Hand-over after the visit to the flying-school and hire customer.

They want a ready-built freestyle FPV quadcopter, in the 3.5-inch propeller class, for pilots who fly by video goggles and crash several times a day. We would sell 3,000 a year.

**Flying**
- It carries the pilot's own 4S battery: 14.8 V, 850 mAh, 95 g, about 60 mm long. Pack and strap are sold apart.
- Flights last six minutes at a mean of 100 W.
- For a few seconds it must pull four times its take-off weight.
- Pilots cruise with the nose about 30° down. They want to set the camera by hand anywhere from 10° to 45° up.

**Size and mass**
- It must fit a case pocket of 250 x 210 x 80 mm with the propellers on.
- Without battery it weighs no more than 210 g.

**It must take**
- The HD video set they already use. The camera is 20 mm wide, with two M2 holes a side, 6 mm apart. The transmitter is 32.5 x 30.5 x 14.5 mm, draws 9 W and has M1.6 holes on a 25.5 mm square.
- An XT30 battery connector, rated 15 A, or 30 A in bursts.
- Propellers of the usual pattern: two M2 holes 5 mm apart round a 1.5 mm shaft.

**Use**
- Outdoors, from -10 to 40 °C, off grass and concrete.
- A broken propeller or rotor support is changed at the field with hand tools and no soldering.
- No lead of the craft may hang where the propellers can cut it. That is their commonest repair now.

**Money**
Parts and labour should stay under 260 US dollars, and the video set takes more than half of that.

We have the usual shop: mills, lathes, presses, saws, routers, printers and a paint line. Outside we can call on moulders, foundries, sheet-metal firms, circuit-board assemblers, platers and spring makers.

**Design reasoning**

**What the flying asks for**

1. **Weight and thrust.** I budget 186.1 g, so with the 95 g pack the craft takes off at 281.1 g, or 2.76 N. Four times that is 11 N, or 2.76 N a rotor. The frame is sized for 6 N up at each motor: 4.8 N at full throttle and a quarter more for gusts.

2. **The connector limits the power.** Four motors at their 13 A peak would draw over 50 A through a plug rated 30 A in bursts. The processor therefore reads the pack's current and holds it to 30 A for five seconds, then 15 A.
   - Burst: 30 A x 14.8 V / 4 = 111 W a motor. If 45% reaches the air, a 90 mm disc gives (50² x 0.0153)^(1/3) = 3.4 N, or 13.5 N in all.
   - Lasting: the same sum at 15 A gives 8.5 N.

**Four discs round a body that must stay narrow**

3. **Wide rotor spacing: 131 mm across, 95 mm fore and aft.** The 90 mm propellers clear each other by 5 mm. A square layout with the same 162 mm diagonal loses. It puts the transmitter's rear corners 44.8 mm from the motor axes, just inside the 45 mm discs, and the transmitter's top lies at blade height.

4. **Three bays in a row.** The control board lies in front, the capacitor in the middle and the transmitter at the rear, between a deck and a top plate 20 mm apart. The pack lies on top, because underneath it would take every landing.

**Arms that break one at a time**

5. **Separate arms, not a one-piece plate.** One broken corner of a one-piece frame scraps the whole plate. Here four identical 4 mm arms are clamped between the deck and the lower plates. Turned over, the same arm serves the other hand.

6. **A forked arm.** A single strut on one screw would turn about it when hit sideways. A brace runs to a second screw 35 mm from the first. If the strut alone carried the thrust, the stress at its inner screw hole would be 6 N x 56.3 mm / 12 mm³ = 28 MPa. Doubled for the hole's notch, that is 56 MPa, against a handbook bending strength of about 100 MPa for phenolic laminate. Crash loads aren't in this sum.

7. **Phenolic laminate for the plates and arms.** The price decides this, since carbon sheet costs several times as much. Phenolic also doesn't conduct, which suits the live board and the receiver antenna that lies on an arm. The price paid is stiffness: at 7 GPa a strut alone bends about 1.5 mm under 6 N. Carbon twill sheet of the same thicknesses is the named alternative, with the same outlines.

8. **Soft guards under the motor pads.** They are TPU, 2 mm thick underneath, and are held by keys that the motor screws' heads shut in.

**Rotor drives**

9. **Direct-drive outrunners.** At 3,100 rpm/V they reach 45,900 rpm unloaded, so no gearing is needed. Torque is 3.08 mN·m per amp.

| | Needed (estimate, at 75% motor efficiency) | Motor gives |
|---|---|---|
| Burst | 83 W at 30,000 rpm: 0.026 N·m | 13 A: 0.040 N·m |
| Lasting | 42 W at 23,500 rpm: 0.017 N·m | 6 A: 0.018 N·m |

10. **Bearings and thrust path.** Two 2 x 5 x 2.5 bearings sit 6.6 mm apart between centres. Thrust runs from the bell through the shaft, clip and washer to the lower bearing, which it pushes against a shoulder in the base. The two propeller screws carry the peak torque as a couple: 0.040 / 0.005 = 8 N each.

11. **Nylon propellers.** The blades thin to 0.6 mm at the tip. Our moulder fills polycarbonate only down to 1 mm.

**A camera that tilts by hand and stays put**

12. **Silicone dampers between two side plates.** A rigid bracket would pass the rotors' shake into the picture. Each damper's flange is 1.65 mm thick in a 1.5 mm gap, so friction holds the setting. The upper camera screw is the pivot. The lower one runs in an arc that allows 5° to 50°.

13. **Side plates 0.1 mm taller than the standoffs.** The top plate's nose screws therefore clamp the cage.

**Leads kept out of the propellers**

14. **The battery plug is fixed upright on the top plate.** A loose pigtail could swing into the discs. The soft holder has barbs that keep the plug in when the pack is pulled off.

15. **Motor leads lie on the arms.** The rear ones run in flat sleeves and the front ones under tape. The camera's 115 mm lead stows its slack in one turn between the side plates. Two cable ties hold the receiver antenna on the front left arm, since a bonded one couldn't move to a new arm at the field. Its stem is 12 mm long to take both. A 7 mm stem has room for one, on which the antenna could turn.

16. **One board for flight control and all four speed controllers.** A second board on 6 mm spacing would lift the receiver's top from 22.8 to 28.8 mm, through the roof at 27.5 mm. The board sits on four silicone grommets to shield its gyro.

17. **The video antenna leans back 30°**, so it stands upright in cruise. A TPU holder on the rear standoffs carries it.

**Making, at 3,000 a year**
- Plates, arms and receiver tray: routed from sheet, with no tooling to pay for. Inside corners are at least 0.65 mm in radius for the cutter.
- Guards, plug holder and tail holder: injection moulded in TPU. Printing each one would take too long at this number.
- Dampers: compression moulded silicone.
- Propellers: injection moulded PA6, one mould for each hand.
- Standoffs, cage spacers and board sleeves: turned 6061 aluminium, anodised.
- Motor base and bell: 7075 aluminium, turned, then milled. Shaft: stainless 420, hardened and ground. Flux ring: free-cutting steel.
- Control board: FR4, 36 mm square.
- Bought: stator cores, wire, magnets, bearings, screws, grommets, video set, receiver, capacitor, connectors.

**Assembly**
1. Build and balance the rotors, then the motors.
2. Fit the board screws and their nuts to the deck. Screw on the transmitter and tie down the capacitor.
3. Clamp the arms and lower plates under the deck with M2 x 12 screws into the standoffs.
4. Add guards, motors and lead sleeves.
5. Lower the board on its grommets and solder the motor and capacitor leads. Add tray, receiver and signal plugs.
6. Tie on the receiver antenna. Push on the tail holder and video antenna, and set in the camera cage.
7. Solder the battery leads, which are long enough to lay the top plate beside the craft. Close the roof.
8. Test without propellers, both of the board's motor stops included, then fit them.

To change an arm, take out its four motor screws, free the leads and leave the motor hanging on them. At the front left, cut the antenna's two ties too; spares to tie it on the new arm come in the box. Then undo the corner's two frame screws from below, with pliers on the round standoffs so that they don't turn.

**Check against the brief**

| Target | Verdict |
|---|---|
| Case 250 x 210 x 80 mm | Met: 221 x 185 x 67 mm with discs swept |
| 210 g without battery | Met: 186.1 g |
| Pilot's own 95 g pack | Met for room: 60 mm lie flat behind the plug. The strap's hold is to be tested |
| Six minutes at 100 W | Met on nominal energy: 10 Wh of the pack's 12.6, or 79%. A cold pack gives less, so flight is to be tested at -10 °C too |
| Four times take-off weight | To be tested; estimate 4.9 in a burst, 3.1 lasting |
| Camera 10° to 45° | Met: 5° to 50°. Holding friction to be tested |
| Video set, XT30, propeller pattern | Met: 20 mm camera on M2 screws 6 mm apart; 14.5 mm high transmitter in a 20 mm bay, M1.6 screws on a 25.5 mm square; plug held to 15 A, or 30 A for five seconds; M2 holes 5 mm apart round a 1.5 mm shaft |
| -10 to 40 °C | To be tested, above all motor and transmitter heat |
| Field repair without soldering | Met for propellers and all four arms. At the front left, the receiver antenna's cable ties are cut and renewed at the field; their grip in a crash is to be tested |
| No loose leads | Met as laid; sleeves and tape to be tested in crashes, and so are the receiver antenna's free rods, some 10 mm under the front left propeller |
| Several crashes a day on grass and concrete | To be tested |
| 260 dollars | Not costed. Phenolic sheet, one arm shape and one board serve it, but all parts and labour outside the video set must be priced before release, and have under 130 dollars |

**Weak spots still open**
- Phenolic arms are much softer and weaker than carbon. If they shake the gyro or break too often, the frame goes to carbon sheet and the price rises.
- The rear propellers pass the tail holder's sleeves by only 1.5 mm. How far arm and blade give sideways must be worked out; if that uses up the gap, the sleeves have to be cut back at blade height.
- There is no switch or fuse. The radio disarms the motors, and pulling the plug isolates the craft. But the plug stands between the propellers, so the board also stops all four motors by itself: after 0.5 s without the radio link, or when a driven rotor has stood still for 0.3 s. They must start again only once the pilot has disarmed and armed them, which isn't in the model yet. Both stops are to be tested before release.
- The lasting motor torque has almost no margin. Work out the winding's heat at 6 A in 40 °C air; if it is too high, the board's 15 A limit must come down.

design.py (build123d, millimetres) builds the pieces and their assembly, and ends with product, the parts list, where each made piece names the folder of its shop programs. Its other words: bodies: what moves as one, the first standing still; joins: how the copies of a body hold; joints: a tree, each at 0 in the pose drawn; holds_by: the pair that keeps a setting, or hand, or load; flexible: thin and springy; stops: copies that meet at the end of a range; cables: drawn only; order: each copy with the way it comes from, and how far; show: about six seconds of the product at work; in_place: wound, tied or threaded where it sits; yearly: how many are made in a year; spec: the ratings, loads, sizes and flows of such a product; drives: what moves each axis; tools: tool points with their payload; balances: it walks, flies, swims or balances; tolerances: datums, sizes and fits that matter, by piece. Part 1 of 2:

FILE: design.py
"""X is to its right, y to its nose, z up."""

import math

from build123d import *


FRAME_SHEET = "carbon fibre laminate, T300 3K twill in epoxy, 0/90"
MOTOR_X, MOTOR_Y = 65.5, 47.5
MID_POST, END_POST = (21.25, 12.75), (16, 47.5)
BOTTOM_T, ARM_T, PLATE_T, POST_L, POST_D = 2, 4, 1.5, 20, 3.5
Z_DECK = BOTTOM_T + ARM_T
Z_FLOOR = Z_DECK + PLATE_T
Z_ROOF = Z_FLOOR + POST_L
Z_TOP = Z_ROOF + PLATE_T
M2, M2_PITCH, M2_CORE, M2_CLOSE, M2_CLEAR, M2_SINK = 2, 0.4, 1.6, 2.1, 2.2, 3.8
BOSS_R, ROOT_R = 3.2, 3.5
POST_THREAD, POST_DRILL, POST_EDGE = 5.5, 6.7, 0.2
STACK, SMALL_STACK = 25.5, 20  # standard squares of board and transmitter mounts; the bays lie one STACK off the middle
WAIST_R, TOP_SIDE_R, TOP_TAIL_R, DECK_SIDE_R = 34, 14, 56, 36
HORN, NOSE_NOTCH = (11.5, 49.2, 1.5), (0, 49.5, -10)
NOSE = (13.2, 58.8, 3)
CUT_R, WINDOW_CORNER = 0.65, 1  # least inside radius of the thin plates, and that of their windows
WINDOW = [(0, 4), (7.7, 9), (7.7, 30.8)]
TRIANGLE = [(6.6, 0), (13.5, -4.2), (13.5, 4.2)]
PLUG_HOLE_X, PLUG_Y, PLUG_HOLE_PITCH = 10.2, 27.1, 6.6
TIE_HOLE, TIE_HOLE_D = (16, 15), 2.5
VENT_W, VENT_SPAN, VENT_Y, VENT_PITCH = 1.3, 13, -34.8, 2.9
CHEVRON, CHEVRON_HOLE_Y = [(0, -10.4), (5.4, -16.6)], -15.4
OVAL_Y, OVAL_W = -25.6, 6.6
BAY_WINDOWS = [[(2.2, 25.5), (14.8, 17.8), (14.8, 33.2)], [(0, 17), (6.5, 12), (-6.5, 12)], [(0, 30), (6.5, 41), (-6.5, 41)]]
DECK_SIDE_WINDOW = [(9, 0), (16.3, -5), (16.3, 5)]
BOTTOM_END_R, STRAP_SLOT_X, STRAP_SLOT = 40, 16, (11, 2.4)
BOTTOM_WINDOW_D, ACCESS_D = 12, 4

# Arm, drawn for the front right; the others are turned over or round
ARM_ANGLE = math.degrees(math.atan2(MOTOR_Y - MID_POST[1], MOTOR_X - MID_POST[0]))
ARM_L = math.dist((MOTOR_X, MOTOR_Y), MID_POST)
STRUT_W, STRUT_ROOT_W, BRACE_W, BRACE_ANGLE = 7, 5.4, 4.3, 33
TANG_L = 9  # the strut runs on between the plates
FORK_R, CROTCH_R, NECK_R = 6, 1.2, 1.5
PRONG_L, PRONG_R, LOBE_L, LOBE_R, NOTCH_L, NOTCH_R = 15.2, 2.4, 6, 3.1, 9.4, 2.5
MOTOR_PCD, SLOT_END, CLIP_HOLE_D = 9, 7.8, 4.6  # the slots take motor feet of the 9 and 12 mm standards
SLOTTED_FEET = (-45, 45, 135)
GUARD_WALL, GUARD_FLOOR, GUARD_END, GUARD_BORE, DRAIN_D = 1.1, 2, 9.6, 3.8, 3
GUARD_KEY_H, GUARD_KEY_LEAD = 2.5, 0.3  # keys that rise into the arm's slots, where the screws' heads shut them in
COVER_L, COVER_W, COVER_H, COVER_WALL, COVER_START, COVER_DIP = 21.5, 5.1, 2.4, 0.5, 18.5, (2.2, 0.15)  # the dip on top: wide, deep

# Camera cage; places are (y, z)
CAGE_W, SIDE_T, TAB_PLAY = 23, 2, 0.1
PINCH = 0.1  # the side plates are this much longer than the standoffs: the nose screws clamp them between deck and top plate
SPACERS = [(59.7, 35.3), (72.5, 13.1)]
TOP_TAB, FOOT_TAB = (32, 38.5), (51.5, 58)
SIDE_BACK, SIDE_STEP, SIDE_HEEL, STEP_R, STEP_ROOT_R = 44.3, 23, 51.2, 2, 1.5
JAW_R, CHIN_R, BROW, NAPE_R = 18, 2.8, (59, 21, 16.6), 30
PIVOT, TILT = (62, 25.5), 25
TILT_RANGE = (5, 50)  # all that the cage's spacers leave
CAMERA_W, CAMERA_H, CAMERA_BACK, CAMERA_FRONT, CAMERA_SCREWS, CAMERA_TAP = 20, 19.5, 6.5, 4, 6, 3.5
CAMERA_R, CAMERA_BACK_R, CAMERA_MARK = 3, 1.5, (1.2, 3.2, 0.2)  # the mark on top: ahead of the pivot, across, deep
HOOD_D, HOOD_WALL, HOOD_FRONT, PETAL_W, PETAL_L, NECK_D, NECK_L = 16, 1, 13.2, 7.4, 3.5, 13, 1.5
GLASS_D, GLASS_SEAT, GLASS_CROWN = 11, 1, 1.6
DAMPER_LOBES = [(0, 5.8), (-6.6, 5.2)]  # along the lens axis, radius
DAMPER_RIM, DAMPER_SLOT, DAMPER_SLOT_X = 1.2, (4.5, 1.4), -6
DAMPER_SQUEEZE, DAMPER_GRIP, SCREW_BITE = 0.15, 0.15, 0.3  # by the camera, the side plate and the screws' heads
DAMPER_FLANGE = (CAGE_W - CAMERA_W) / 2 + DAMPER_SQUEEZE

# Motor 1504, heights from the arm's top face
FOOT_T, FOOT_LOBE_R, FOOT_SCOOP_R = 2.2, 2.1, 3
TUBE_D, TUBE_TOP, LEDGE_D, LEDGE_BORE = 6.4, 9.1, 6.9, 4.3
BEARING_BORE, BEARING_D, BEARING_W, INNER_RING_D, SHIELD_BORE = 2, 5, 2.5, 3.2, 3.3  # MR52ZZ
SEAT_D, LEAD_IN = BEARING_D - 0.01, 0.2
STATOR_D, STATOR_Z, SLOTS = 15, 4.2, 9
IRON_H, IRON_SHEET, CORE_COAT = 4, 0.2, 0.1  # epoxy lines the slots and both ends of the stack, and rounds the teeth's corners
STATOR_H = IRON_H + 2 * CORE_COAT
YOKE_D, TOOTH_W, SHOE_T, SLOT_MOUTH = 8.2, 1.5, 0.7, 1.4  # of the iron
COATED_TOOTH_W = TOOTH_W + 2 * CORE_COAT
WIRE_D, LAYER_T, TURNS = 0.35, 0.4, 10  # joined in star
COIL_LAYERS = [(4.2, 6.55), (4.9, 6.45)]  # radii between which six turns lie, and four on top of them
COIL_T = len(COIL_LAYERS) * LAYER_T
CROSSINGS, CROSSINGS_T = (5, 6.1), 0.6  # radii of the wires that run from coil to coil
AIR_GAP, POLES, MAGNET_T, MAGNET_H, MAGNET_W = 0.2, 12, 0.8, 4.8, 3.2
RING_T, RING_H, BOND = 1, 5, 0.02  # the ring carries half a pole's flux each way, at under 1.7 T
MAGNET_R = STATOR_D / 2 + AIR_GAP
RING_R = MAGNET_R + MAGNET_T + BOND
BELL_BORE_R = RING_R + RING_T + BOND
BELL_LIP, BELL_BELLY, BELL_SHOULDER, BELL_CROWN, BELL_SEAT = (10, 2.4), (10.55, 6), (9.85, 9.3), (8.3, 10.9), (4, 12.5)  # radius, height
BELL_STEP, BELL_CEILING, BELL_ROOM_R, WINDOW_FLOOR = 8.2, 9.6, 7.9, 9.4
MAGNET_SEAT, SEAT_SPAN, SEAT_CORNER, MAGNET_PLAY = 8.7, (5, 9.15), 1.05, 0.1  # a pocket in the bell's step for each magnet's end
WINDOW_IN, WINDOW_OUT, WINDOW_R, SLIT_W, SPOKE_W = 4.3, 8.7, 1.3, 1.8, 0.9
SHAFT_D, SHAFT_PRESS, STUD_D, STUD_L, SHAFT_TAIL, SHAFT_EDGE = 2, 0.01, 1.5, 3.5, 1.7, 0.2
SHAFT_COLLAR_D, SHAFT_NOSE, BORE_EDGE = 3, (1.85, 0.3), 0.15  # the bell stops on the collar; the nose leads it on: across, long
LAND_TOP = BELL_SEAT[1] - 0.1
JOURNAL_D = BEARING_BORE - 0.005  # a push fit in the inner rings, so that the bell lifts out once its clip is off
WASHER_D, WASHER_T = 3, 0.3  # picked from 0.2 to 0.4 in steps of 0.05, to leave the rotor 0.05 to 0.1 of end play
CLIP_GROOVE_D, CLIP_GROOVE_W, CLIP_D, CLIP_T, CLIP_MOUTH = 1.5, 0.5, 4, 0.4, 1.2  # DIN 6799
CLIP_TOP = -WASHER_T - (CLIP_GROOVE_W - CLIP_T) / 2
FEET = (45, 135, 225, 315)
PROP_SCREWS = 5  # standard T-mount: two M2 holes 5 apart round a 1.5 shaft
KV, VOLTS = 3100, 14.8

# Propeller, 90 across, with a pitch of 2.5 inch; heights from its seat
HUB_D, HUB_H, HUB_BORE, BLADES, BLADE_ANGLE = 9.4, 5.4, 1.55, 3, 35
BLADE_EDGE = 0.3
SWELL = [(0, 0), (0.06, 0.65), (0.3, 1), (0.7, 0.85), (0.92, 0.5), (1, 0)]  # share of the chord and of the thickness
BLADE = [  # radius, leading edge (y, z), trailing edge (y, z), thickness, camber; the tip keeps the mould's least wall
    (2.6, (3.3, 4.5), (-2.9, 0.9), 1.7, 0.2),
    (8, (4.7, 4.8), (-3.6, 0.6), 1.5, 0.4),
    (14, (5.7, 4.9), (-4.5, 0.5), 1.3, 0.5),
    (22, (6, 4.6), (-3.4, 0.6), 1.1, 0.5),
    (30, (5.7, 3.7), (-2.1, 1), 0.9, 0.4),
    (37, (5.3, 3), (-0.8, 1.3), 0.7, 0.3),
    (42, (4.7, 2.6), (-0.2, 1.4), 0.65, 0.2),
    (44, (3.7, 2.3), (0, 1.5), 0.6, 0.1),
    (44.9, (2, 1.9), (0.1, 1.6), 0.6, 0),
]
ROTORS = {  # side, end, hand (1 is anticlockwise from above), where a blade points
    "front left": (-1, 1, 1, 24), "front right": (1, 1, -1, 31), "rear right": (1, -1, 1, -35), "rear left": (-1, -1, -1, 94)}

# Control board and what stands on its screws; pads and sockets are in the board's own coordinates
BOARD, BOARD_T, BOARD_R, BOARD_HOLE_D, Z_BOARD = 36, 1.6, 4, 4, 11.7
PAD_ROW, MOTOR_HOLE_D, BATTERY_HOLE_D, CAPACITOR_HOLE_D = 16.4, 1.1, 2.1, 0.8
MOTOR_PADS = {"rear left": [(-PAD_ROW, y) for y in (0.5, 4.5, 8.5)], "front right": [(PAD_ROW, y) for y in (0.5, 4.5, 8.5)],
              "front left": [(x, PAD_ROW) for x in (-4, 0, 4)], "rear right": [(x, -PAD_ROW) for x in (0.5, 4.5, 8.5)]}
BATTERY_PADS = [(-8.1, -15.6), (-3.6, -15.6)]  # plus, minus
CAPACITOR_PADS = [(-10.9, -16.7), (-12.9, -16.7)]
RECEIVER_PADS = [(x, 8.6) for x in (-2.7, -0.9, 0.9, 2.7)]
VIDEO_SOCKET, USB_SOCKET = (14.7, -5.7), (-15.2, -5.4)
NUT_H, NUT_AF, LOCK_NUT_H = 1.6, 4, 2.2
GROMMET_D, GROMMET_NECK, GROMMET_L, GROMMET_SQUEEZE = 5, BOARD_HOLE_D + 0.2, 6, 0.2
Z_GROMMET, Z_TRAY = Z_FLOOR + NUT_H, 17.3
SLEEVE_D, SLEEVE_COLLAR, SLEEVE_EDGE = 3, (4.6, 0.5), 0.1  # the tray nuts tighten on sleeves, whose collars squeeze the grommets
SLEEVE_L, SLEEVE_SHANK = Z_TRAY - Z_GROMMET, GROMMET_L - GROMMET_SQUEEZE
TRAY_T, TRAY_EYE_R, TRAY_WAIST_R = PLATE_T, 2.6, 28
TRAY_BAY, TRAY_MOUTH, TRAY_FRONT = (5.4, 3.8, -3), (11.4, -8.8, 3), (9, 16.2, 2)  # corner circles
RECEIVER, RECEIVER_Y = (18, 11, 4), 38.25
SH_PITCH, SH_H, SH_L, SH_SUNK, SH_KEY, SH_GRIP = 1, 2.8, 5, 3, 0.6, 0.05  # signal plugs of the JST SH standard
SH_SOCKET = 4
RECEIVER_WIRES, VIDEO_WIRES = ("red", "black", "white", "yellow"), ("red", "black", "white", "grey", "brown", "yellow")
COAX_SOCKET = (2.2, 1.5)  # across, deep
CAPACITOR_D, CAPACITOR_L, CAPACITOR_X, CAPACITOR_PITCH = 8, 20, 1, 3.5
TIE_W, TIE_T, TIE_SLOT, TIE_HEAD = 2.5, 1, 3, (4.7, 5, 3.6)

# Battery plug, XT30 standard
XT30, XT30_KEY, XT30_PITCH, XT30_PIN, XT30_CUP = (10.2, 5.2, 10.6), 1.4, 5, 2, 2.4
XT30_WALL, XT30_DEPTH, XT30_PIN_SUNK = 0.55, 5.5, 0.2
TOWER_WALL, TOWER_H, TOWER_R, FLANGE_T, FLANGE_R, EAR_R, EAR_NECK_R = 1.4, 9.2, 1.4, 2.3, 2.4, 3, 4
TOWER_ROOT_R = 0.6
PLUG_LEDGE, CUP_SLOT, SHUT_OFF = 0.8, 3.4, 4  # the last is the draft of the window under the barbs
BATTERY_Y = -8  # the middle of a pack 60 long that lies just behind the plug
RECESS_Z, RECESS, BARB_PLAY = 1.5, (6, 0.4, 2.5), 0.2  # the finger recess in each flank: long, deep, high
Z_BARBS, BARB_L = PLUG_LEDGE + RECESS_Z + BARB_PLAY, RECESS[0] - 2 * BARB_PLAY
GRIP = 0.3  # by which a seat in TPU is smaller than what it holds

# Video transmitter, tail holder and antennas
VTX, VTX_R, VTX_EDGE, VTX_RECESS = (32.5, 30.5, 14.5), 2, 0.4, (3.4, 19, 0.6)
VTX_SCREW, VTX_PITCH, VTX_TAP = 1.6, 0.35, 3.5
LOUVRE, LOUVRE_ANGLE, LOUVRE_DEPTH, LOUVRES_AT, LOUVRE_GRID = (5.2, 0.8), 50, 1, (-1, 8), (2.1, 5.4, 9, 2)
TAIL_BACK, TAIL_HALF, TAIL_FOOT, TAIL_HEAD, SLEEVE_R, TAIL_WALL = -56.2, 10.8, 12.3, 27.3, 3, 2
POCKET_DEPTH, POCKET_R, MAST_BOSS, SLEEVE_ROOT_R = 6.2, 1.5, (7.2, 8.1), 0.5
TAIL_LOW_EDGE, TAIL_HIGH_EDGE = (2.8, 4), (1.8, 1.6)  # chamfers: along, up
MAST, MAST_LEAN, COLLAR_D, COLLAR_UP, COLLAR_DOWN, COLLAR_BLEND = (-56.3, 27), 30, 6.6, 1.4, 7.5, 1.5
STEM_D, STEM_DOWN, STEM_UP = 3.8, 9, 24.5
HEAD_D, HEAD_L, HEAD_CROWN, HEAD_EDGES = 16.4, 17.5, 0.8, (1, 0.4)
MAST_BORE, MAST_DEPTH = STEM_D - GRIP, 12
DIPOLE_AT, DIPOLE_Z, DIPOLE_SKEW = 28.3, 3.1, -2
DIPOLE_RODS, DIPOLE_BODY, DIPOLE_STEM = [(2.4, 13.5), (1, 51)], (3.4, 10, 3), (2.8, 12)  # rods and stem: across, long
DIPOLE_COLLAR = (3.6, 1)
DIPOLE_FOOT, DIPOLE_FOOT_Y = (9.2, 4.8, 0.4), 0.5  # a saddle under the stem, tied to the strut: long, wide, high at its rim
DIPOLE_TIES_AT, DIPOLE_TIE_PLAY = (-4.4, -9.4), 0.4  # along the stem, clear of the brace; the play makes room for the skew

# Screws, and draft
BUTTON_D, BUTTON_H, BUTTON_RIM, BUTTON_R, KEY_AF, KEY_DEPTH, TIP = 3.5, 1.1, 0.25, 1.6, 1.3, 0.8, 0.2
CAP_D, CAP_KEY, CAP_L = 3, 1.5, 4
DRAFT = 1
SLOPE = math.tan(math.radians(DRAFT))

# Wiring. A station of a ribbon is its middle and the way from one lead to the next
LEAD_D, LEAD_BEND, LEAD_Z, SIGNAL_D = 1.2, 4, 0.65, 0.6
FRONT_RUN = [((36, 34.6, 6.8), (0.5, 1, 0)), ((27, 39.8, 7.8), (0.45, 1, 0.1))]  # for the right side; the left is its mirror
REAR_RUN = [((21.5, -17.4, 8.6), (-0.2, -1, 0.2)), ((17.8, -13.2, 10), (-0.3, -0.1, 1)), ((17.2, -6, 10.2), (0, 0, 1))]
MOTOR_RUNS = {  # the last stretch, and where the first and the last lead stand before they turn down to their pads
    "front left": ([((-19.6, 42.4, 13), (-0.1, 1, 0.1)), ((-12.5, 42.3, 15.8), (0, 1, 0))],
                   (-3.3, -0.6, 3.3), (-3.3, 1.8, 3.3)),
    "front right": ([((21.4, 43.4, 13), (0.5, 1, 0.4))], (0.6, LEAD_BEND, 3.4), (1, LEAD_BEND, 5.8)),
    "rear right": ([((16.6, 1, 13.5), (0, -0.5, 1)), ((15.4, 6.6, 17.4), (0.2, 0, 1))], (LEAD_BEND, -0.4, 4), (LEAD_BEND, 0, 6)),
    "rear left": ([((-17.2, 2, 12.2), (0, -0.4, 1)), ((-17.2, 10, 16), (0, -0.4, 1)), ((-17.2, 17, 18.6), (0, 0, 1))],
                  (-0.4, -LEAD_BEND, 4.4), (-0.4, -LEAD_BEND, 6))}
VIDEO_RUN = [((20.6, 19.8, 17.6), (0, 1, 0)), ((18, 19.8, 20.6), (0, 1, 0)), ((10, 18.8, 19.8), (-0.4, 1, 0)),
             ((6, 9.6, 20.7), (-1, 0.4, 0))]
RECEIVER_LOOP = [(26.5, 20.5), (24.7, 19.7), (23.9, 17.9), (24.7, 16.1), (26.5, 15.4), (31.8, 15.6), (33.4, 14.9)]  # y and z
DIPOLE_RUN = [(-30, 19.6, 8.5), (-21.5, 16.8, 8.4), (-14, 19, 8.3), (-8, 28, 8.4), (-6, 41, 8.6), (-6, 48, 12), (-6, 48.5, 17)]
CAMERA_RUN = [  # the lead is 115 long: one loose turn between the side plates stows it, and gives slack for the whole tilt
    (6.6, 49, 15.8), (5.1, 45.7, 12), (0.7, 45.2, 9.3), (-4.9, 48.3, 9.6), (-7.2, 52.8, 15.7), (-1.7, 51.4, 24.2), (1.8, 42.3, 25.4),
    (-3.2, 34.5, 24.9), (-6.3, 30, 24.4), (-7.5, 17, 24.6), (-11.5, 0, 21.5)]
BATTERY_LOOPS = [  # plus and minus: long enough to lay the top plate beside the craft
    [(-2.5, 24.8, 22.4), (-1.8, 19.3, 20.2), (6.2, 2.9, 24.4), (4, -3.6, 24.6), (-1.6, -6, 23.8), (-7.1, -3.4, 22.4), (-9.4, 3.6, 20.8),
     (-8.4, 8.2, 17.7)],
    [(2.7, 25.2, 23.2), (3.6, 21.1, 21.2), (12, 4.1, 24.4), (9.4, -3.8, 21.8), (3.2, -6, 20.8), (-2.4, -3, 21.2), (-4.3, 3.6, 20.8),
     (-3.5, 8.2, 17.7)]]
VTX_SOCKET_X, Z_VTX_SOCKETS, Z_VTX_ANTENNAS = 3, 18.5, 15.6
CAMERA_SOCKET_X, DIPOLE_SOCKET_X = CAMERA_RUN[-1][0], DIPOLE_RUN[-1][0]

UP = (Align.CENTER, Align.CENTER, Align.MIN)
DOWN = (Align.CENTER, Align.CENTER, Align.MAX)
CORNERS = [(-1, 1), (1, 1), (1, -1), (-1, -1)]


def polar(radius, angle):
    return radius * math.cos(math.radians(angle)), radius * math.sin(math.radians(angle))


def quad(x, y):
    return [(sx * x, sy * y) for sx, sy in CORNERS]


def band(circles):
    """The face inside a taut band that runs anticlockwise round circles (x, y, r); r < 0 is a hollow, 0 a corner."""
    normals = []
    for (x0, y0, r0), (x1, y1, r1) in zip(circles, circles[1:] + circles[:1]):
        ratio = (r0 - r1) / math.hypot(x1 - x0, y1 - y0)
        normals.append(math.atan2(y1 - y0, x1 - x0) - math.acos(round(ratio) if abs(ratio) > 1 - 1e-9 else ratio))
    on = lambda c, a: Vector(c[0] + c[2] * math.cos(a), c[1] + c[2] * math.sin(a))
    edges = []
    for k, circle in enumerate(circles):
        arrive, leave = normals[k - 1], normals[k]
        if circle[2]:
            sweep = (leave - arrive) % math.copysign(math.tau, circle[2])
            edges.append(Edge.make_three_point_arc(on(circle, arrive), on(circle, arrive + sweep / 2), on(circle, leave)))
        start, end = on(circle, leave), on(circles[(k + 1) % len(circles)], leave)
        if (end - start).length > 1e-4:
            edges.append(Edge.make_line(start, end))
    return Face(Wire(edges))


def scoop(a, b, radius):
    """The hollow of that radius which touches the circles a and b from outside the band."""
    d, ra, rb = math.dist(a[:2], b[:2]), a[2] + radius, b[2] + radius
    angle = math.atan2(b[1] - a[1], b[0] - a[0]) - math.acos((d * d + ra * ra - rb * rb) / (2 * d * ra))
    return a[0] + ra * math.cos(angle), a[1] + ra * math.sin(angle), -radius


def scooped(*items):
    """A row of circles, in which each bare number becomes a hollow of that radius between its neighbours."""
    return [c if isinstance(c, tuple) else scoop(items[k - 1], items[(k + 1) % len(items)], c) for k, c in enumerate(items)]


def mirrored(half):
    """The right half of a row of circles, radii or corners, followed by its left half."""
    return [*half, *((-c[0], *c[1:]) if isinstance(c, tuple) else c for c in half[::-1] if not (isinstance(c, tuple) and c[0] == 0))]


def rounded(corners, radius, sx=1, sy=1):
    """A polygon with round corners; sx and sy mirror it."""
    face = Face(Wire.make_polygon([(sx * x, sy * y) for x, y in corners]))
    face = face if face.normal_at().Z > 0 else -face
    return face.fillet_2d(radius, face.vertices())


def tab_slots(tab):
    """Slots for the side plates' tabs, with a relief at each end for the tab's square corners."""
    with BuildSketch(mode=Mode.PRIVATE) as slots:
        for side in (-1, 1):
            with Locations((side * (CAGE_W + SIDE_T) / 2, sum(tab) / 2)):
                Rectangle(SIDE_T + TAB_PLAY, tab[1] - tab[0] + TAB_PLAY)
                with GridLocations(0, tab[1] - tab[0] + TAB_PLAY - 2 * CUT_R, 1, 2):
                    SlotCenterToCenter(SIDE_T + TAB_PLAY, 2 * CUT_R)
    return slots.sketch


def posts(radius):
    """The bosses round the right-hand standoffs, from tail to nose."""
    return [(x, s * y, radius) for (x, y), s in ((END_POST, -1), (MID_POST, -1), (MID_POST, 1), (END_POST, 1))]


def make_top_plate():
    tail, rear, fore, nose = posts(BOSS_R)
    with BuildPart() as plate:
        with BuildSketch():
            add(band(scooped(*mirrored([tail, WAIST_R, rear, TOP_SIDE_R, fore, WAIST_R, nose, HORN, NOSE_NOTCH]), TOP_TAIL_R)))
            add(rounded(mirrored(WINDOW), WINDOW_CORNER), mode=Mode.SUBTRACT)
            add([rounded(TRIANGLE, CUT_R, side) for side in (-1, 1)], mode=Mode.SUBTRACT)
            add(tab_slots(TOP_TAB), mode=Mode.SUBTRACT)
            # Vents over the transmitter: a chevron, an oval and a winding slot
            apex, (wing_x, wing_y), half = CHEVRON[0], CHEVRON[1], VENT_W / 2
            crook = (0, apex[1] - VENT_W * math.hypot(wing_x, apex[1] - wing_y) / wing_x, -half)
            add(band([(wing_x, wing_y, half), (*apex, half), (-wing_x, wing_y, half), crook]), mode=Mode.SUBTRACT)
            with Locations((0, OVAL_Y)):
                SlotOverall(VENT_SPAN, OVAL_W, mode=Mode.SUBTRACT)
            end, turn, outer, inner = VENT_SPAN / 2 - half, (VENT_SPAN - VENT_PITCH - VENT_W) / 2, VENT_PITCH / 2 + half, half - VENT_PITCH / 2
            first, second = (-turn, VENT_Y - VENT_PITCH / 2), (turn, VENT_Y - 1.5 * VENT_PITCH)
            add(band([(end, VENT_Y, half), (*first, outer), (*second, inner), (-end, VENT_Y - 2 * VENT_PITCH, half), (*second, outer),
                      (*first, inner)]), mode=Mode.SUBTRACT)
        extrude(amount=PLATE_T)
        with Locations(Plane.XY.offset(PLATE_T)):
            with Locations(*quad(*MID_POST), *quad(*END_POST)[2:]):
                CounterSinkHole(M2_CLEAR / 2, M2_SINK / 2, counter_sink_angle=90)
            with Locations(*quad(*END_POST)[:2], (0, CHEVRON_HOLE_Y)):
                Hole(M2_CLEAR / 2)
            with Locations((0, PLUG_Y - PLUG_HOLE_PITCH)), GridLocations(2 * PLUG_HOLE_X, PLUG_HOLE_PITCH, 2, 3):
                Hole(M2_CLEAR / 2)
            with Locations(*quad(*TIE_HOLE)[:2]):
                Hole(TIE_HOLE_D / 2)
    return plate.part


def make_deck():
    tail, rear, fore, nose = posts(BOSS_R)
    with BuildPart() as plate:
        with BuildSketch():
            add(band(scooped(*mirrored([tail, WAIST_R, rear, DECK_SIDE_R, fore, WAIST_R, nose, NOSE]))))
            add([rounded(BAY_WINDOWS[0], WINDOW_CORNER, sx, sy) for sx, sy in CORNERS], mode=Mode.SUBTRACT)
            add([rounded(window, WINDOW_CORNER, 1, sy) for window in BAY_WINDOWS[1:] for sy in (-1, 1)], mode=Mode.SUBTRACT)
            add([rounded(DECK_SIDE_WINDOW, WINDOW_CORNER, side) for side in (-1, 1)], mode=Mode.SUBTRACT)
            add(tab_slots(FOOT_TAB), mode=Mode.SUBTRACT)
            with GridLocations(0, CAPACITOR_D + TIE_T, 1, 2):  # for the capacitor's tie
                SlotCenterToCenter(TIE_SLOT, 2 * TIE_T, mode=Mode.SUBTRACT)
        extrude(amount=PLATE_T)
        with Locations(*quad(*MID_POST), *quad(*END_POST), *quad(STACK / 2, STACK / 2), *quad(STACK / 2, 1.5 * STACK)):
            Hole(M2_CLEAR / 2)
        with GridLocations(0, STACK, 1, 3), GridLocations(SMALL_STACK, SMALL_STACK, 2, 2):
            Hole(M2_CLEAR / 2)
    return plate.part


def make_bottom_plate():
    """Its countersunk face is up here, and down in the craft."""
    _, rear, fore, _ = posts(ROOT_R)
    with BuildPart() as plate:
        with BuildSketch():
            add(band(scooped(rear, DECK_SIDE_R, fore, BOTTOM_END_R, (-fore[0], *fore[1:]), DECK_SIDE_R, (-rear[0], *rear[1:]),
                             BOTTOM_END_R)))
            with GridLocations(2 * STRAP_SLOT_X, 0, 2, 1):
                SlotOverall(*STRAP_SLOT, rotation=90, mode=Mode.SUBTRACT)
            Circle(BOTTOM_WINDOW_D / 2, mode=Mode.SUBTRACT)
            with GridLocations(STACK, STACK, 2, 2):  # the screws of board and transmitter pass these notches
                Circle(ACCESS_D / 2, mode=Mode.SUBTRACT)
        extrude(amount=BOTTOM_T)
        with Locations(Plane.XY.offset(BOTTOM_T)), Locations(*quad(*MID_POST)):
            CounterSinkHole(M2_CLEAR / 2, M2_SINK / 2, counter_sink_angle=90)
    return plate.part


def make_brace_plate():
    with BuildPart() as plate:
        with BuildSketch():
            SlotCenterToCenter(2 * END_POST[0], 2 * ROOT_R)
        extrude(amount=BOTTOM_T)
        with Locations(Plane.XY.offset(BOTTOM_T)), GridLocations(2 * END_POST[0], 0, 2, 1):
            CounterSinkHole(M2_CLEAR / 2, M2_SINK / 2, counter_sink_angle=90)
    return plate.part


def pad(grown=0):
    """Circles round the motor pad, x outward along the strut: from the strut's one side round both prongs to its other."""
    tips = [(*polar(MOTOR_PCD / 2, -135), PRONG_R), (*polar(PRONG_L, -45), PRONG_R), (*polar(PRONG_L, 45), PRONG_R),
            (*polar(LOBE_L, 135), LOBE_R)]
    notches = [(*polar(NOTCH_L, angle), -NOTCH_R) for angle in (-90, 0, 90)]

    def neck(lobe, radius):
        y = math.copysign(STRUT_W / 2 + radius, lobe[1])
        return lobe[0] - math.sqrt((lobe[2] + radius) ** 2 - (y - lobe[1]) ** 2), y, -radius

    row = [neck(tips[0], FORK_R), tips[0], notches[0], tips[1], notches[1], tips[2], notches[2], tips[3], neck(tips[3], NECK_R)]
    return [(x, y, r + grown) for x, y, r in row]


def pad_outline(grown=0):
    """The pad with the first stretch of its strut."""
    return band([(-GUARD_END, -STRUT_W / 2 - grown, 0), *pad(grown), (-GUARD_END, STRUT_W / 2 + grown, 0)])


def foot_slots():
    with BuildSketch(mode=Mode.PRIVATE) as slots:
        for angle in SLOTTED_FEET:
            with PolarLocations((MOTOR_PCD / 2 - M2_CLEAR / 2 + SLOT_END) / 2, 1, angle):
                SlotOverall(SLOT_END - MOTOR_PCD / 2 + M2_CLEAR / 2, M2_CLEAR)
    return slots.sketch


def make_arm():
    """The motor's axis is at the origin, and the strut runs along -x."""
    eye = tuple((Vector(END_POST) - Vector(MOTOR_X, MOTOR_Y)).rotate(Axis.Z, -ARM_ANGLE))[:2]
    way = -ARM_ANGLE - BRACE_ANGLE
    strut_edge, brace_edge = STRUT_ROOT_W - STRUT_W / 2, BOSS_R - BRACE_W - CROTCH_R

    def on_brace(across, along):
        return tuple(e + a + b for e, a, b in zip(eye, polar(across, way + 90), polar(along, way)))

    def crossing(across, y):
        return on_brace(across, (y - on_brace(across, 0)[1]) / math.sin(math.radians(way)))

    with BuildPart() as arm:
        with BuildSketch():
            add(band([
                *pad(), (*crossing(BOSS_R + FORK_R, STRUT_W / 2 + FORK_R), -FORK_R), (*eye, BOSS_R),
                (*on_brace(brace_edge, math.sqrt((BOSS_R + CROTCH_R) ** 2 - brace_edge ** 2)), -CROTCH_R),
                (*crossing(brace_edge, strut_edge + CROTCH_R), -CROTCH_R),
                (-ARM_L + 2 * ROOT_R, strut_edge + FORK_R, -FORK_R), (-ARM_L, 0, BOSS_R),
                (-ARM_L - TANG_L, strut_edge - STRUT_ROOT_W / 2, STRUT_ROOT_W / 2)]))
            add(foot_slots(), mode=Mode.SUBTRACT)
            Circle(CLIP_HOLE_D / 2, mode=Mode.SUBTRACT)
        extrude(amount=ARM_T)
        with Locations((-ARM_L, 0), eye, polar(MOTOR_PCD / 2, -135)):
            Hole(M2_CLEAR / 2)
    return arm.part


def make_right_hand_guard():
    """A soft shoe under and round the motor pad, for the front right and rear left arms; z = 0 is its sole."""
    with BuildPart() as guard:
        extrude(pad_outline(GUARD_WALL), amount=GUARD_FLOOR + ARM_T)
        with BuildSketch(Plane.XY.offset(GUARD_FLOOR)):
            add(pad_outline())
        extrude(amount=ARM_T, mode=Mode.SUBTRACT)
        with PolarLocations(MOTOR_PCD / 2, len(FEET), FEET[0]):  # all four screws bear on the arm itself
            Hole(GUARD_BORE / 2)
        Hole(DRAIN_D / 2)
        with BuildPart(mode=Mode.PRIVATE) as keys:
            with BuildSketch(Plane.XY.offset(GUARD_FLOOR)):
                add(foot_slots())
                Circle((MOTOR_PCD + M2_CLEAR) / 2, mode=Mode.SUBTRACT)
            extrude(amount=GUARD_KEY_H)
            chamfer(keys.edges().group_by(Axis.Z)[-1], GUARD_KEY_LEAD)
        add(keys.part)
    return guard.part


def make_left_hand_guard():
    with BuildPart() as guard:
        add(make_right_hand_guard())
        mirror(about=Plane.XZ, mode=Mode.REPLACE)
    return guard.part


def make_lead_cover():
    """A flat sleeve round a rear motor's three leads, stuck to the strut by its whole underside."""
    with BuildPart() as cover:
        with BuildSketch(Plane.YZ):
            with Locations((0, COVER_H / 2)):
                RectangleRounded(COVER_W, COVER_H, 2 * COVER_WALL)
                SlotOverall(COVER_W - 2 * COVER_WALL, COVER_H - 2 * COVER_WALL, mode=Mode.SUBTRACT)
            with Locations((0, COVER_H)):
                Ellipse(COVER_DIP[0] / 2, COVER_DIP[1], mode=Mode.SUBTRACT)
        extrude(amount=COVER_L)
    return cover.part


def tapped_post(length):
    with BuildPart() as post:
        Cylinder(POST_D / 2, length, align=UP)
        chamfer(post.edges().filter_by(GeomType.CIRCLE), POST_EDGE)
        with Locations(Rot(180, 0, 0), (0, 0, length)):
            Cylinder(M2 / 2, POST_THREAD, align=DOWN, mode=Mode.SUBTRACT)
            Cylinder(M2_CORE / 2, POST_DRILL, align=DOWN, mode=Mode.SUBTRACT)
    return post.part


def make_standoff():
    return tapped_post(POST_L)


def make_cage_spacer():
    return tapped_post(CAGE_W)


def damper_outline(grown=0):
    """Two lobes, x along the lens axis, with the camera's pivot at the origin."""
    front, rear = ((x, -CAMERA_SCREWS / 2, r + grown) for x, r in DAMPER_LOBES)
    return band(scooped(front, 2 * DAMPER_RIM - grown, rear, 2 * DAMPER_RIM - grown))


def make_side_plate():
    """Drawn flat: its x is the craft's y, its y the craft's z."""
    crown, chin, sole, shoulder = (*SPACERS[0], BOSS_R), (*SPACERS[1], CHIN_R), Z_FLOOR - PINCH / 2, Z_ROOF + PINCH / 2
    with BuildPart() as plate:
        with BuildSketch():
            add(band(scooped(
                (SIDE_BACK, sole, 0), (FOOT_TAB[0], sole, 0), (FOOT_TAB[0], Z_DECK, 0), (FOOT_TAB[1], Z_DECK, 0), (FOOT_TAB[1], sole, 0),
                (NOSE[1] + NOSE[2], sole, 0), JAW_R, chin, BROW, crown, NAPE_R, (SIDE_HEEL, Z_TOP, 0), (SIDE_HEEL, shoulder, 0),
                (TOP_TAB[1], shoulder, 0), (TOP_TAB[1], Z_TOP, 0), (TOP_TAB[0], Z_TOP, 0),
                (TOP_TAB[0] + STEP_R, SIDE_STEP + STEP_R, STEP_R), (SIDE_BACK - STEP_ROOT_R, SIDE_STEP - STEP_ROOT_R, -STEP_ROOT_R))))
            with Locations((FOOT_TAB[0] - CUT_R, sole), (FOOT_TAB[1] + CUT_R, sole), (SIDE_HEEL - CUT_R, shoulder),
                           (TOP_TAB[1] + CUT_R, shoulder)):
                Circle(CUT_R, mode=Mode.SUBTRACT)  # reliefs, so that the shoulders seat
            with Locations(Location(PIVOT, TILT)):
                add(damper_outline(), mode=Mode.SUBTRACT)
        extrude(amount=SIDE_T)
        with Locations(*SPACERS):
            Hole(M2_CLEAR / 2)
    return plate.part


def make_right_damper():
    """z = 0 lies on the camera; the flange stands between camera and side plate, the plug in the plate."""
    with BuildPart() as damper:
        extrude(damper_outline(DAMPER_RIM), amount=DAMPER_FLANGE)
        extrude(damper_outline(DAMPER_GRIP), amount=DAMPER_FLANGE + SIDE_T)
        with BuildSketch():
            Circle(M2_CLOSE / 2)
            with BuildLine(mode=Mode.PRIVATE) as swing:  # the lower screw's way
                CenterArc((0, 0), CAMERA_SCREWS, TILT_RANGE[0] - TILT - 90, TILT_RANGE[1] - TILT_RANGE[0])
            SlotArc(swing.edge(), M2_CLOSE)
            with Locations((DAMPER_SLOT_X, -CAMERA_SCREWS / 2)):
                SlotOverall(*DAMPER_SLOT)
        extrude(amount=DAMPER_FLANGE + SIDE_T, mode=Mode.SUBTRACT)
    return damper.part


def make_left_damper():
    with BuildPart() as damper:
        add(make_right_damper())
        mirror(about=Plane.XZ, mode=Mode.REPLACE)
    return damper.part


LENS_PLANE = Plane((0, 0, -CAMERA_SCREWS / 2), (1, 0, 0), (0, 1, 0))


def make_camera():
    """The pivot is on x, and the lens looks along y."""
    with BuildPart() as camera:
        with BuildSketch(LENS_PLANE.offset(CAMERA_FRONT)):
            RectangleRounded(CAMERA_W, CAMERA_H, CAMERA_R)
        extrude(amount=-CAMERA_FRONT - CAMERA_BACK)
        fillet(camera.faces().sort_by(Axis.Y)[0].edges(), CAMERA_BACK_R)
        with Locations(LENS_PLANE.offset(CAMERA_FRONT)):
            Cylinder(NECK_D / 2, NECK_L, align=UP)
        with Locations(LENS_PLANE.offset(HOOD_FRONT)):
            Cylinder(HOOD_D / 2, HOOD_FRONT - CAMERA_FRONT - NECK_L, align=DOWN)
            Cylinder(HOOD_D / 2 - HOOD_WALL, PETAL_L, align=DOWN, mode=Mode.SUBTRACT)
            Cylinder(GLASS_D / 2, PETAL_L + GLASS_SEAT, align=DOWN, mode=Mode.SUBTRACT)
        with BuildSketch():  # the hood is cut back at both sides, and leaves a petal above and below
            root = HOOD_FRONT - PETAL_L
            Polygon((PETAL_W / 2, HOOD_FRONT), (GLASS_D / 2, root), (HOOD_D, root), (HOOD_D, HOOD_FRONT), align=None)
            mirror(about=Plane.YZ)
        extrude(amount=CAMERA_H, both=True, mode=Mode.SUBTRACT)
        with Locations((0, CAMERA_MARK[0], (CAMERA_H - CAMERA_SCREWS) / 2)):
            Hole(CAMERA_MARK[1] / 2, CAMERA_MARK[2])
        for side in (-1, 1):
            with Locations(*(Location((side * CAMERA_W / 2, 0, z), (0, side * 90, 0)) for z in (0, -CAMERA_SCREWS))):
                Hole(M2 / 2, CAMERA_TAP)
    return camera.part


def make_camera_lens():
    rim = HOOD_FRONT - PETAL_L
    with BuildPart() as lens:
        with BuildSketch(Plane.XY.offset(-CAMERA_SCREWS / 2)):
            with BuildLine():
                Polyline((0, rim + GLASS_CROWN), (0, rim - GLASS_SEAT), (GLASS_D / 2, rim - GLASS_SEAT), (GLASS_D / 2, rim))
                TangentArc((0, rim + GLASS_CROWN), (GLASS_D / 2, rim), tangent=(1, 0))
            make_face()
        revolve(axis=Axis(LENS_PLANE.origin, LENS_PLANE.z_dir))
    return lens.part


def make_motor_base():
    lobes = [(*polar(MOTOR_PCD / 2, angle), FOOT_LOBE_R) for angle in FEET]
    with BuildPart() as base:
        extrude(band(scooped(*(item for lobe in lobes for item in (lobe, FOOT_SCOOP_R)))), amount=FOOT_T)
        Cylinder(LEDGE_D / 2, STATOR_Z, align=UP)
        Cylinder(TUBE_D / 2, TUBE_TOP, align=UP)
        Hole(LEDGE_BORE / 2)
        with Locations((0, 0, 0), (0, 0, TUBE_TOP - BEARING_W)):
            Cylinder(SEAT_D / 2, BEARING_W, align=UP, mode=Mode.SUBTRACT)
        foot, *_, top = base.faces().filter_by(Plane.XY).sort_by(Axis.Z)
        chamfer([*foot.inner_wires()[0].edges(), *top.edges()], LEAD_IN)
        with PolarLocations(MOTOR_PCD / 2, len(FEET), FEET[0]):
            Cylinder(M2 / 2, FOOT_T, align=UP, mode=Mode.SUBTRACT)
    return base.part


def stator_slot():
    """The room between two coated teeth, about +x, with its mouth run out past the rim."""
    with BuildSketch(mode=Mode.PRIVATE) as slot:
        Circle(STATOR_D / 2 - SHOE_T - CORE_COAT)
        Circle(YOKE_D / 2 + CORE_COAT, mode=Mode.SUBTRACT)
        apex = COATED_TOOTH_W / 2 / math.sin(math.pi / SLOTS)
        Polygon((apex, 0), *((apex + x, y) for x, y in (polar(STATOR_D, s * 180 / SLOTS) for s in (-1, 1))), align=None,
                mode=Mode.INTERSECT)
        with Locations((STATOR_D / 2, 0)):
            Rectangle(4 * SHOE_T, SLOT_MOUTH - 2 * CORE_COAT)
    return slot.sketch


def make_stator_core():
    """The interlocked stack with its coat; rim and bore are bare."""
    with BuildPart() as core:
        with BuildSketch():
            Circle(STATOR_D / 2)
            Circle(TUBE_D / 2 + BOND, mode=Mode.SUBTRACT)
            with PolarLocations(0, SLOTS):
                add(stator_slot(), mode=Mode.SUBTRACT)
        extrude(amount=STATOR_H)
    return core.part


def make_winding():
    """Nine coils, three to a phase, with the ring of crossings under the core; z = 0 is the core's underside."""
    with BuildPart() as winding:
        for k in range(SLOTS):
            way = polar(1, (k + 0.5) * 360 / SLOTS)
            for layer, (start, end) in enumerate(COIL_LAYERS, 1):
                with BuildSketch(Plane((start * way[0], start * way[1], STATOR_H / 2), (0, 0, 1), way)):
                    RectangleRounded(STATOR_H + 2 * layer * LAYER_T, COATED_TOOTH_W + 2 * layer * LAYER_T, layer * LAYER_T)
                    Rectangle(STATOR_H, COATED_TOOTH_W, mode=Mode.SUBTRACT)
                extrude(amount=end - start)
        with BuildSketch(Plane.XY.offset(-COIL_T)):
            Circle(CROSSINGS[1])
            Circle(CROSSINGS[0], mode=Mode.SUBTRACT)
        extrude(amount=CROSSINGS_T)
    return winding.part


def bearing_ring(bore, outside):
    with BuildPart() as ring:
        Cylinder(outside / 2, BEARING_W, align=UP)
        Hole(bore / 2)
    return ring.part


def make_bearing_outer_ring():
    return bearing_ring(SHIELD_BORE, BEARING_D)


def make_bearing_inner_ring():
    return bearing_ring(BEARING_BORE, INNER_RING_D)


def bell_windows():
    """Four wide windows on the x and y axes and four slits between them, parted by paired spokes."""
    with BuildSketch(mode=Mode.PRIVATE) as windows:
        Circle(WINDOW_OUT)
        Circle(WINDOW_IN, mode=Mode.SUBTRACT)
        with PolarLocations(0, 2, 45, 180):
            Rectangle(3 * WINDOW_OUT, SLIT_W + 2 * SPOKE_W, mode=Mode.SUBTRACT)
        fillet(windows.vertices(), WINDOW_R)
        with PolarLocations((WINDOW_IN + WINDOW_OUT) / 2, 4, 45):
            SlotOverall(WINDOW_OUT - WINDOW_IN, SLIT_W)
    return windows.sketch


def bell_outline():
    """The arcs of the belly and the shoulder, as radius and height."""
    belly = Edge.make_three_point_arc(BELL_LIP, BELL_BELLY, BELL_SHOULDER)
    return [belly, Edge.make_tangent_arc(BELL_SHOULDER, belly % 1, BELL_CROWN)]


def magnet_seat():
    """The pocket about +x; it opens into the bell's room."""
    with BuildSketch(mode=Mode.PRIVATE) as seat:
        with Locations((sum(SEAT_SPAN) / 2, 0)):
            RectangleRounded(SEAT_SPAN[1] - SEAT_SPAN[0], MAGNET_W + MAGNET_PLAY, SEAT_CORNER)
    return seat.sketch


def make_bell():
    with BuildPart() as bell:
        with BuildSketch(Plane.XZ):
            with BuildLine():
                add(bell_outline())
                Polyline(BELL_CROWN, BELL_SEAT, (SHAFT_D / 2, BELL_SEAT[1]), (SHAFT_D / 2, BELL_CEILING + BORE_EDGE),
                         (SHAFT_D / 2 + BORE_EDGE, BELL_CEILING), (BELL_ROOM_R, BELL_CEILING),
                         (BELL_ROOM_R, BELL_STEP), (BELL_BORE_R, BELL_STEP), (BELL_BORE_R, BELL_LIP[1] + LEAD_IN),
                         (BELL_BORE_R + LEAD_IN, BELL_LIP[1]), BELL_LIP)
            make_face()
        revolve(axis=Axis.Z)
        with BuildSketch(Plane.XY.offset(WINDOW_FLOOR)):
            add(bell_windows())
        extrude(amount=BELL_SEAT[1] - WINDOW_FLOOR, mode=Mode.SUBTRACT)
        with BuildSketch(Plane.XY.offset(BELL_STEP)), PolarLocations(0, POLES):
            add(magnet_seat())
        extrude(amount=MAGNET_SEAT - BELL_STEP, mode=Mode.SUBTRACT)
        with GridLocations(PROP_SCREWS, 0, 2, 1):
            Hole(M2 / 2)
    return bell.part


def make_flux_ring():
    with BuildPart() as ring:
        Cylinder(RING_R + RING_T, RING_H, align=UP)
        Hole(RING_R)
    return ring.part


def make_magnet():
    with BuildPart() as magnet:
        with BuildSketch():
            Circle(MAGNET_R + MAGNET_T)
            Circle(MAGNET_R, mode=Mode.SUBTRACT)
            Rectangle(BELL_BORE_R, MAGNET_W, align=(Align.MIN, Align.CENTER), mode=Mode.INTERSECT)
        extrude(amount=MAGNET_H)
    return magnet.part


def shaft_land():
    """The press seat and its nose, as radius and height."""
    r = (SHAFT_D + SHAFT_PRESS) / 2
    return [(r, BELL_CEILING), (r, LAND_TOP - SHAFT_NOSE[1]), (SHAFT_NOSE[0] / 2, LAND_TOP)]


def make_shaft():
    top = BELL_SEAT[1] + STUD_L
    with BuildPart() as shaft:
        with BuildSketch(Plane.XZ):
            Polygon((0, -SHAFT_TAIL), (JOURNAL_D / 2, -SHAFT_TAIL), (JOURNAL_D / 2, TUBE_TOP), (SHAFT_COLLAR_D / 2, TUBE_TOP),
                    (SHAFT_COLLAR_D / 2, BELL_CEILING), *shaft_land(), (STUD_D / 2, LAND_TOP), (STUD_D / 2, top), (0, top), align=None)
        revolve(axis=Axis.Z)
        ends = shaft.edges().filter_by(GeomType.CIRCLE).sort_by(Axis.Z)
        chamfer([ends[0], ends[-1]], SHAFT_EDGE)
        with BuildSketch(Plane.XY.offset(-WASHER_T)):
            Circle(SHAFT_D)
            Circle(CLIP_GROOVE_D / 2, mode=Mode.SUBTRACT)
        extrude(amount=-CLIP_GROOVE_W, mode=Mode.SUBTRACT)
    return shaft.part


def make_shaft_washer():
    with BuildPart() as washer:
        Cylinder(WASHER_D / 2, WASHER_T, align=UP)
        Hole(M2_CLOSE / 2)
    return washer.part


def make_shaft_clip():
    with BuildPart() as clip:
        with BuildSketch():
            Circle(CLIP_D / 2)
            Circle(CLIP_GROOVE_D / 2, mode=Mode.SUBTRACT)
            Polygon((0, -CLIP_MOUTH / 2), (CLIP_D, -CLIP_MOUTH), (CLIP_D, CLIP_MOUTH), (0, CLIP_MOUTH / 2), align=None, mode=Mode.SUBTRACT)
        extrude(amount=CLIP_T)
    return clip.part


def on_camber(radius, lead, trail, camber, s):
    """The point of a section's mean line at the share s of its chord."""
    return Vector(radius, lead[0] + s * (trail[0] - lead[0]), lead[1] + s * (trail[1] - lead[1]) + 4 * s * (1 - s) * camber)


def blade_section(radius, lead, trail, thickness, camber):
    """A cambered aerofoil, thickest a third behind the leading edge."""
    def skin(side):
        half = lambda swell: Vector(0, 0, side * (BLADE_EDGE + swell * (thickness - BLADE_EDGE)) / 2)
        points = [on_camber(radius, lead, trail, camber, s) + half(swell) for s, swell in SWELL]
        return Edge.make_spline(points, parameters=[s + math.sqrt(s) for s, _ in SWELL])
    back, face = skin(1), skin(-1)
    return Face(Wire([back, Edge.make_line(back @ 1, face @ 1), face, Edge.make_line(face @ 0, back @ 0)]))


def make_anticlockwise_propeller():
    """The screws' holes lie on x."""
    with BuildPart() as propeller:
        Cone(HUB_D / 2, HUB_D / 2 - HUB_H * SLOPE, HUB_H, align=UP)
        with BuildPart(mode=Mode.PRIVATE) as blade:
            loft([blade_section(*row) for row in BLADE])
        with PolarLocations(0, BLADES, BLADE_ANGLE):
            add(blade.part)
        Hole(HUB_BORE / 2)
        with GridLocations(PROP_SCREWS, 0, 2, 1):
            Hole(M2_CLEAR / 2)
    return propeller.part


def make_clockwise_propeller():
    with BuildPart() as propeller:
        add(make_anticlockwise_propeller())
        mirror(about=Plane.XZ, mode=Mode.REPLACE)
    return propeller.part


def make_control_board():
    with BuildPart() as board:
        with BuildSketch():
            RectangleRounded(BOARD, BOARD, BOARD_R)
        extrude(amount=BOARD_T)
        with GridLocations(STACK, STACK, 2, 2):
            Hole(BOARD_HOLE_D / 2)
        for pads, d in ((BATTERY_PADS, BATTERY_HOLE_D), (CAPACITOR_PADS, CAPACITOR_HOLE_D), (sum(MOTOR_PADS.values(), []), MOTOR_HOLE_D)):
            with Locations(*pads):
                Hole(d / 2)
    return board.part


def make_grommet():
    """At its free length; the sleeve's collar squeezes it on to the board nut."""
    foot = Z_BOARD - Z_GROMMET
    with BuildPart() as grommet:
        Cylinder(GROMMET_D / 2, foot, align=UP)
        Cylinder(GROMMET_NECK / 2, foot + BOARD_T, align=UP)
        with Locations((0, 0, foot + BOARD_T)):
            Cone(GROMMET_D / 2, GROMMET_NECK / 2, GROMMET_L - foot - BOARD_T, align=UP)  # lead-in for the board's hole
        Hole(SLEEVE_D / 2)
    return grommet.part


def make_board_sleeve():
    with BuildPart() as sleeve:
        Cylinder(SLEEVE_D / 2, SLEEVE_L, align=UP)
        chamfer(sleeve.edges().filter_by(GeomType.CIRCLE), SLEEVE_EDGE)
        with Locations((0, 0, SLEEVE_SHANK)):
            Cylinder(SLEEVE_COLLAR[0] / 2, SLEEVE_COLLAR[1], align=UP)
        Hole(M2_CLOSE / 2)
    return sleeve.part


def make_receiver_tray():
    """Two waisted rails and a bed across the front screws, open in the middle for the battery leads."""
    eye = STACK / 2
    with BuildPart() as tray:
        with BuildSketch():
            add(band(scooped(*mirrored([TRAY_BAY, TRAY_MOUTH, (eye, -eye, TRAY_EYE_R), TRAY_WAIST_R, (eye, eye, TRAY_EYE_R), TRAY_FRONT]))))
        extrude(amount=TRAY_T)
        with GridLocations(STACK, STACK, 2, 2):
            Hole(M2_CLEAR / 2)
    return tray.part


def signal_plug_section(wires, grown=0):
    """Two cut corners key the plug in its socket."""
    with BuildSketch(mode=Mode.PRIVATE) as section:
        Rectangle((len(wires) + 1) * SH_PITCH + grown, SH_H + grown)
        chamfer(section.vertices().group_by(Axis.Y)[-1], SH_KEY)
    return section.sketch


def make_signal_plug(wires):
    """z = 0 is the mouth of its socket."""
    with BuildPart() as plug:
        with BuildSketch(Plane.XY.offset(-SH_SUNK)):
            add(signal_plug_section(wires, SH_GRIP))
        extrude(amount=SH_L)
        with GridLocations(SH_PITCH, 0, len(wires), 1):
            Hole(SIGNAL_D / 2)
    return plug.part

def facing(x, y, z, way):
    """A plane on an upright wall that looks along +y or -y."""
    return Plane((x, y, z), (-way, 0, 0), (0, way, 0))


RECEIVER_MOUTH = facing(0, -RECEIVER[1] / 2, RECEIVER[2] / 2, -1)
VTX_MOUTH = facing(VTX_SOCKET_X, VTX[1] / 2, Z_VTX_SOCKETS - Z_FLOOR, 1)


def make_receiver():
    with BuildPart() as receiver:
        Box(*RECEIVER, align=UP)
        fillet(receiver.edges().filter_by(Axis.Y), RECEIVER[2] / 4)
        with BuildSketch(RECEIVER_MOUTH):
            add(signal_plug_section(RECEIVER_WIRES))
        extrude(amount=-SH_SOCKET, mode=Mode.SUBTRACT)
        with Locations(facing(DIPOLE_SOCKET_X, RECEIVER[1] / 2, RECEIVER[2] / 2, 1)):
            Hole(COAX_SOCKET[0] / 2, COAX_SOCKET[1])
    return receiver.part


def make_capacitor():
    with BuildPart() as can:
        Cylinder(CAPACITOR_D / 2, CAPACITOR_L, rotation=(0, 90, 0))
        fillet(can.edges().filter_by(GeomType.CIRCLE), CAPACITOR_D / 12)
    return can.part


def make_cable_tie():
    """Drawn shut round the capacitor and through the deck; the capacitor's axis is x."""
    r, drop, bend = CAPACITOR_D / 2, CAPACITOR_D / 2 + PLATE_T, TIE_T / 10
    with BuildPart() as tie:
        with BuildSketch(Plane.YZ):
            for grown, mode in ((TIE_T, Mode.ADD), (0, Mode.SUBTRACT)):
                add(band([(0, 0, r + grown), (bend - r, bend - drop, grown + bend), (r - bend, bend - drop, grown + bend)]), mode=mode)
        extrude(amount=TIE_W / 2, both=True)
        with Locations((0, 0, -drop)):
            Box(*TIE_HEAD, align=DOWN)
    return tie.part


def plug_outline(grown=0):
    x, y = XT30[0] / 2 + grown, XT30[1] / 2 + grown
    key = XT30_KEY + grown * (2 - math.sqrt(2))
    return Face(Wire.make_polygon([(-x, -y), (x - key, -y), (x, key - y), (x, y - key), (x - key, y), (-x, y)]))


def make_battery_plug():
    with BuildPart() as plug:
        extrude(plug_outline(), amount=XT30[2])
        with BuildSketch(Plane.XY.offset(XT30[2])):
            add(plug_outline(-XT30_WALL))
        extrude(amount=-XT30_DEPTH, mode=Mode.SUBTRACT)
        with Locations((0, 0, RECESS_Z)), GridLocations(0, XT30[1] - RECESS[1], 1, 2):
            Box(*RECESS, align=UP, mode=Mode.SUBTRACT)
        with GridLocations(XT30_PITCH, 0, 2, 1):
            Hole(XT30_PIN / 2)
    return plug.part


def make_plug_pin():
    with BuildPart() as pin:
        with Locations((0, 0, -XT30_CUP)):
            Cylinder(XT30_PIN / 2, XT30_CUP + XT30[2] - XT30_PIN_SUNK, align=UP)
        fillet(pin.edges().sort_by(Axis.Z)[-1], XT30_PIN / 3)
    return pin.part


def barb_window():
    """The floor is open under the barbs, whose square faces are formed from below."""
    with BuildPart(mode=Mode.PRIVATE) as window:
        with BuildSketch(Plane.XZ):
            Polygon(*mirrored([(BARB_L / 2 + Z_BARBS * math.tan(math.radians(SHUT_OFF)), 0), (BARB_L / 2, Z_BARBS)]), align=None)
        extrude(amount=(XT30[1] - GRIP) / 2, both=True)
    return window.part


def make_plug_holder():
    with BuildPart() as holder:
        with BuildSketch():
            shoulder = (XT30[0] / 2, XT30[1] / 2, FLANGE_R)
            ear = [(shoulder[0], -shoulder[1], shoulder[2]), EAR_NECK_R, (PLUG_HOLE_X, 0, EAR_R), EAR_NECK_R, shoulder]
            add(band(scooped(*mirrored(ear))))
        extrude(amount=FLANGE_T)
        for z in (FLANGE_T, TOWER_H):
            with BuildSketch(Plane.XY.offset(z)) as tower:
                add(plug_outline(TOWER_WALL + (TOWER_H - z) * SLOPE))
                fillet(tower.vertices(), TOWER_R)
        loft()
        fillet(holder.faces().filter_by(Plane.XY).sort_by(Axis.Z)[1].inner_wires()[0].edges(), TOWER_ROOT_R)
        with BuildSketch(Plane.XY.offset(PLUG_LEDGE)):
            add(plug_outline(-GRIP / 2))
        extrude(amount=TOWER_H, mode=Mode.SUBTRACT)
        with BuildSketch(Plane.YZ):  # two barbs catch in the plug's recesses when the battery is pulled off
            wall, foot = (XT30[1] - GRIP) / 2, Z_BARBS
            Polygon((wall - RECESS[1], foot), (wall, foot), (wall, foot + RECESS[2] - 2 * BARB_PLAY), (wall - RECESS[1], foot + RECESS[1]),
                    align=None)
            mirror(about=Plane.YZ)
        extrude(amount=BARB_L / 2, both=True)
        with BuildSketch():
            SlotCenterToCenter(XT30_PITCH, CUP_SLOT)
        extrude(amount=PLUG_LEDGE, mode=Mode.SUBTRACT)
        add(barb_window(), mode=Mode.SUBTRACT)
        with GridLocations(2 * PLUG_HOLE_X, 0, 2, 1):
            Hole(M2_CLEAR / 2)
    return holder.part


def make_video_transmitter():
    with BuildPart() as case:
        Box(*VTX, align=UP)
        fillet(case.edges().filter_by(Axis.Z), VTX_R)
        chamfer(case.faces().sort_by(Axis.Z)[-1].edges(), VTX_EDGE)
        with BuildSketch(Plane.XY.offset(VTX[2])), GridLocations(STACK, 0, 2, 1):
            RectangleRounded(*VTX_RECESS[:2], 2 * VTX_EDGE)
        extrude(amount=-VTX_RECESS[2], mode=Mode.SUBTRACT)
        for side in (-1, 1):  # two rows of slanted vents
            with BuildSketch(Plane.YZ.offset(side * VTX[0] / 2)), Locations(LOUVRES_AT), GridLocations(*LOUVRE_GRID):
                SlotOverall(*LOUVRE, rotation=LOUVRE_ANGLE)
            extrude(amount=-side * LOUVRE_DEPTH, mode=Mode.SUBTRACT)
        with Locations(Rot(180, 0, 0), (0, 0, VTX[2])), GridLocations(STACK, STACK, 2, 2):
            Hole(VTX_SCREW / 2, VTX_TAP)
        with BuildSketch(VTX_MOUTH):  # sockets for the board's, the camera's and the antenna's leads
            add(signal_plug_section(VIDEO_WIRES))
        extrude(amount=-SH_SOCKET, mode=Mode.SUBTRACT)
        with Locations(facing(CAMERA_SOCKET_X, VTX[1] / 2, Z_VTX_SOCKETS - Z_FLOOR, 1),
                       *(facing(side * STEM_D, -VTX[1] / 2, Z_VTX_ANTENNAS - Z_FLOOR, -1) for side in (-1, 1))):
            Hole(COAX_SOCKET[0] / 2, COAX_SOCKET[1])
    return case.part


MAST_PLANE = Plane((0, *MAST), (1, 0, 0), (0, -math.sin(math.radians(MAST_LEAN)), math.cos(math.radians(MAST_LEAN))))
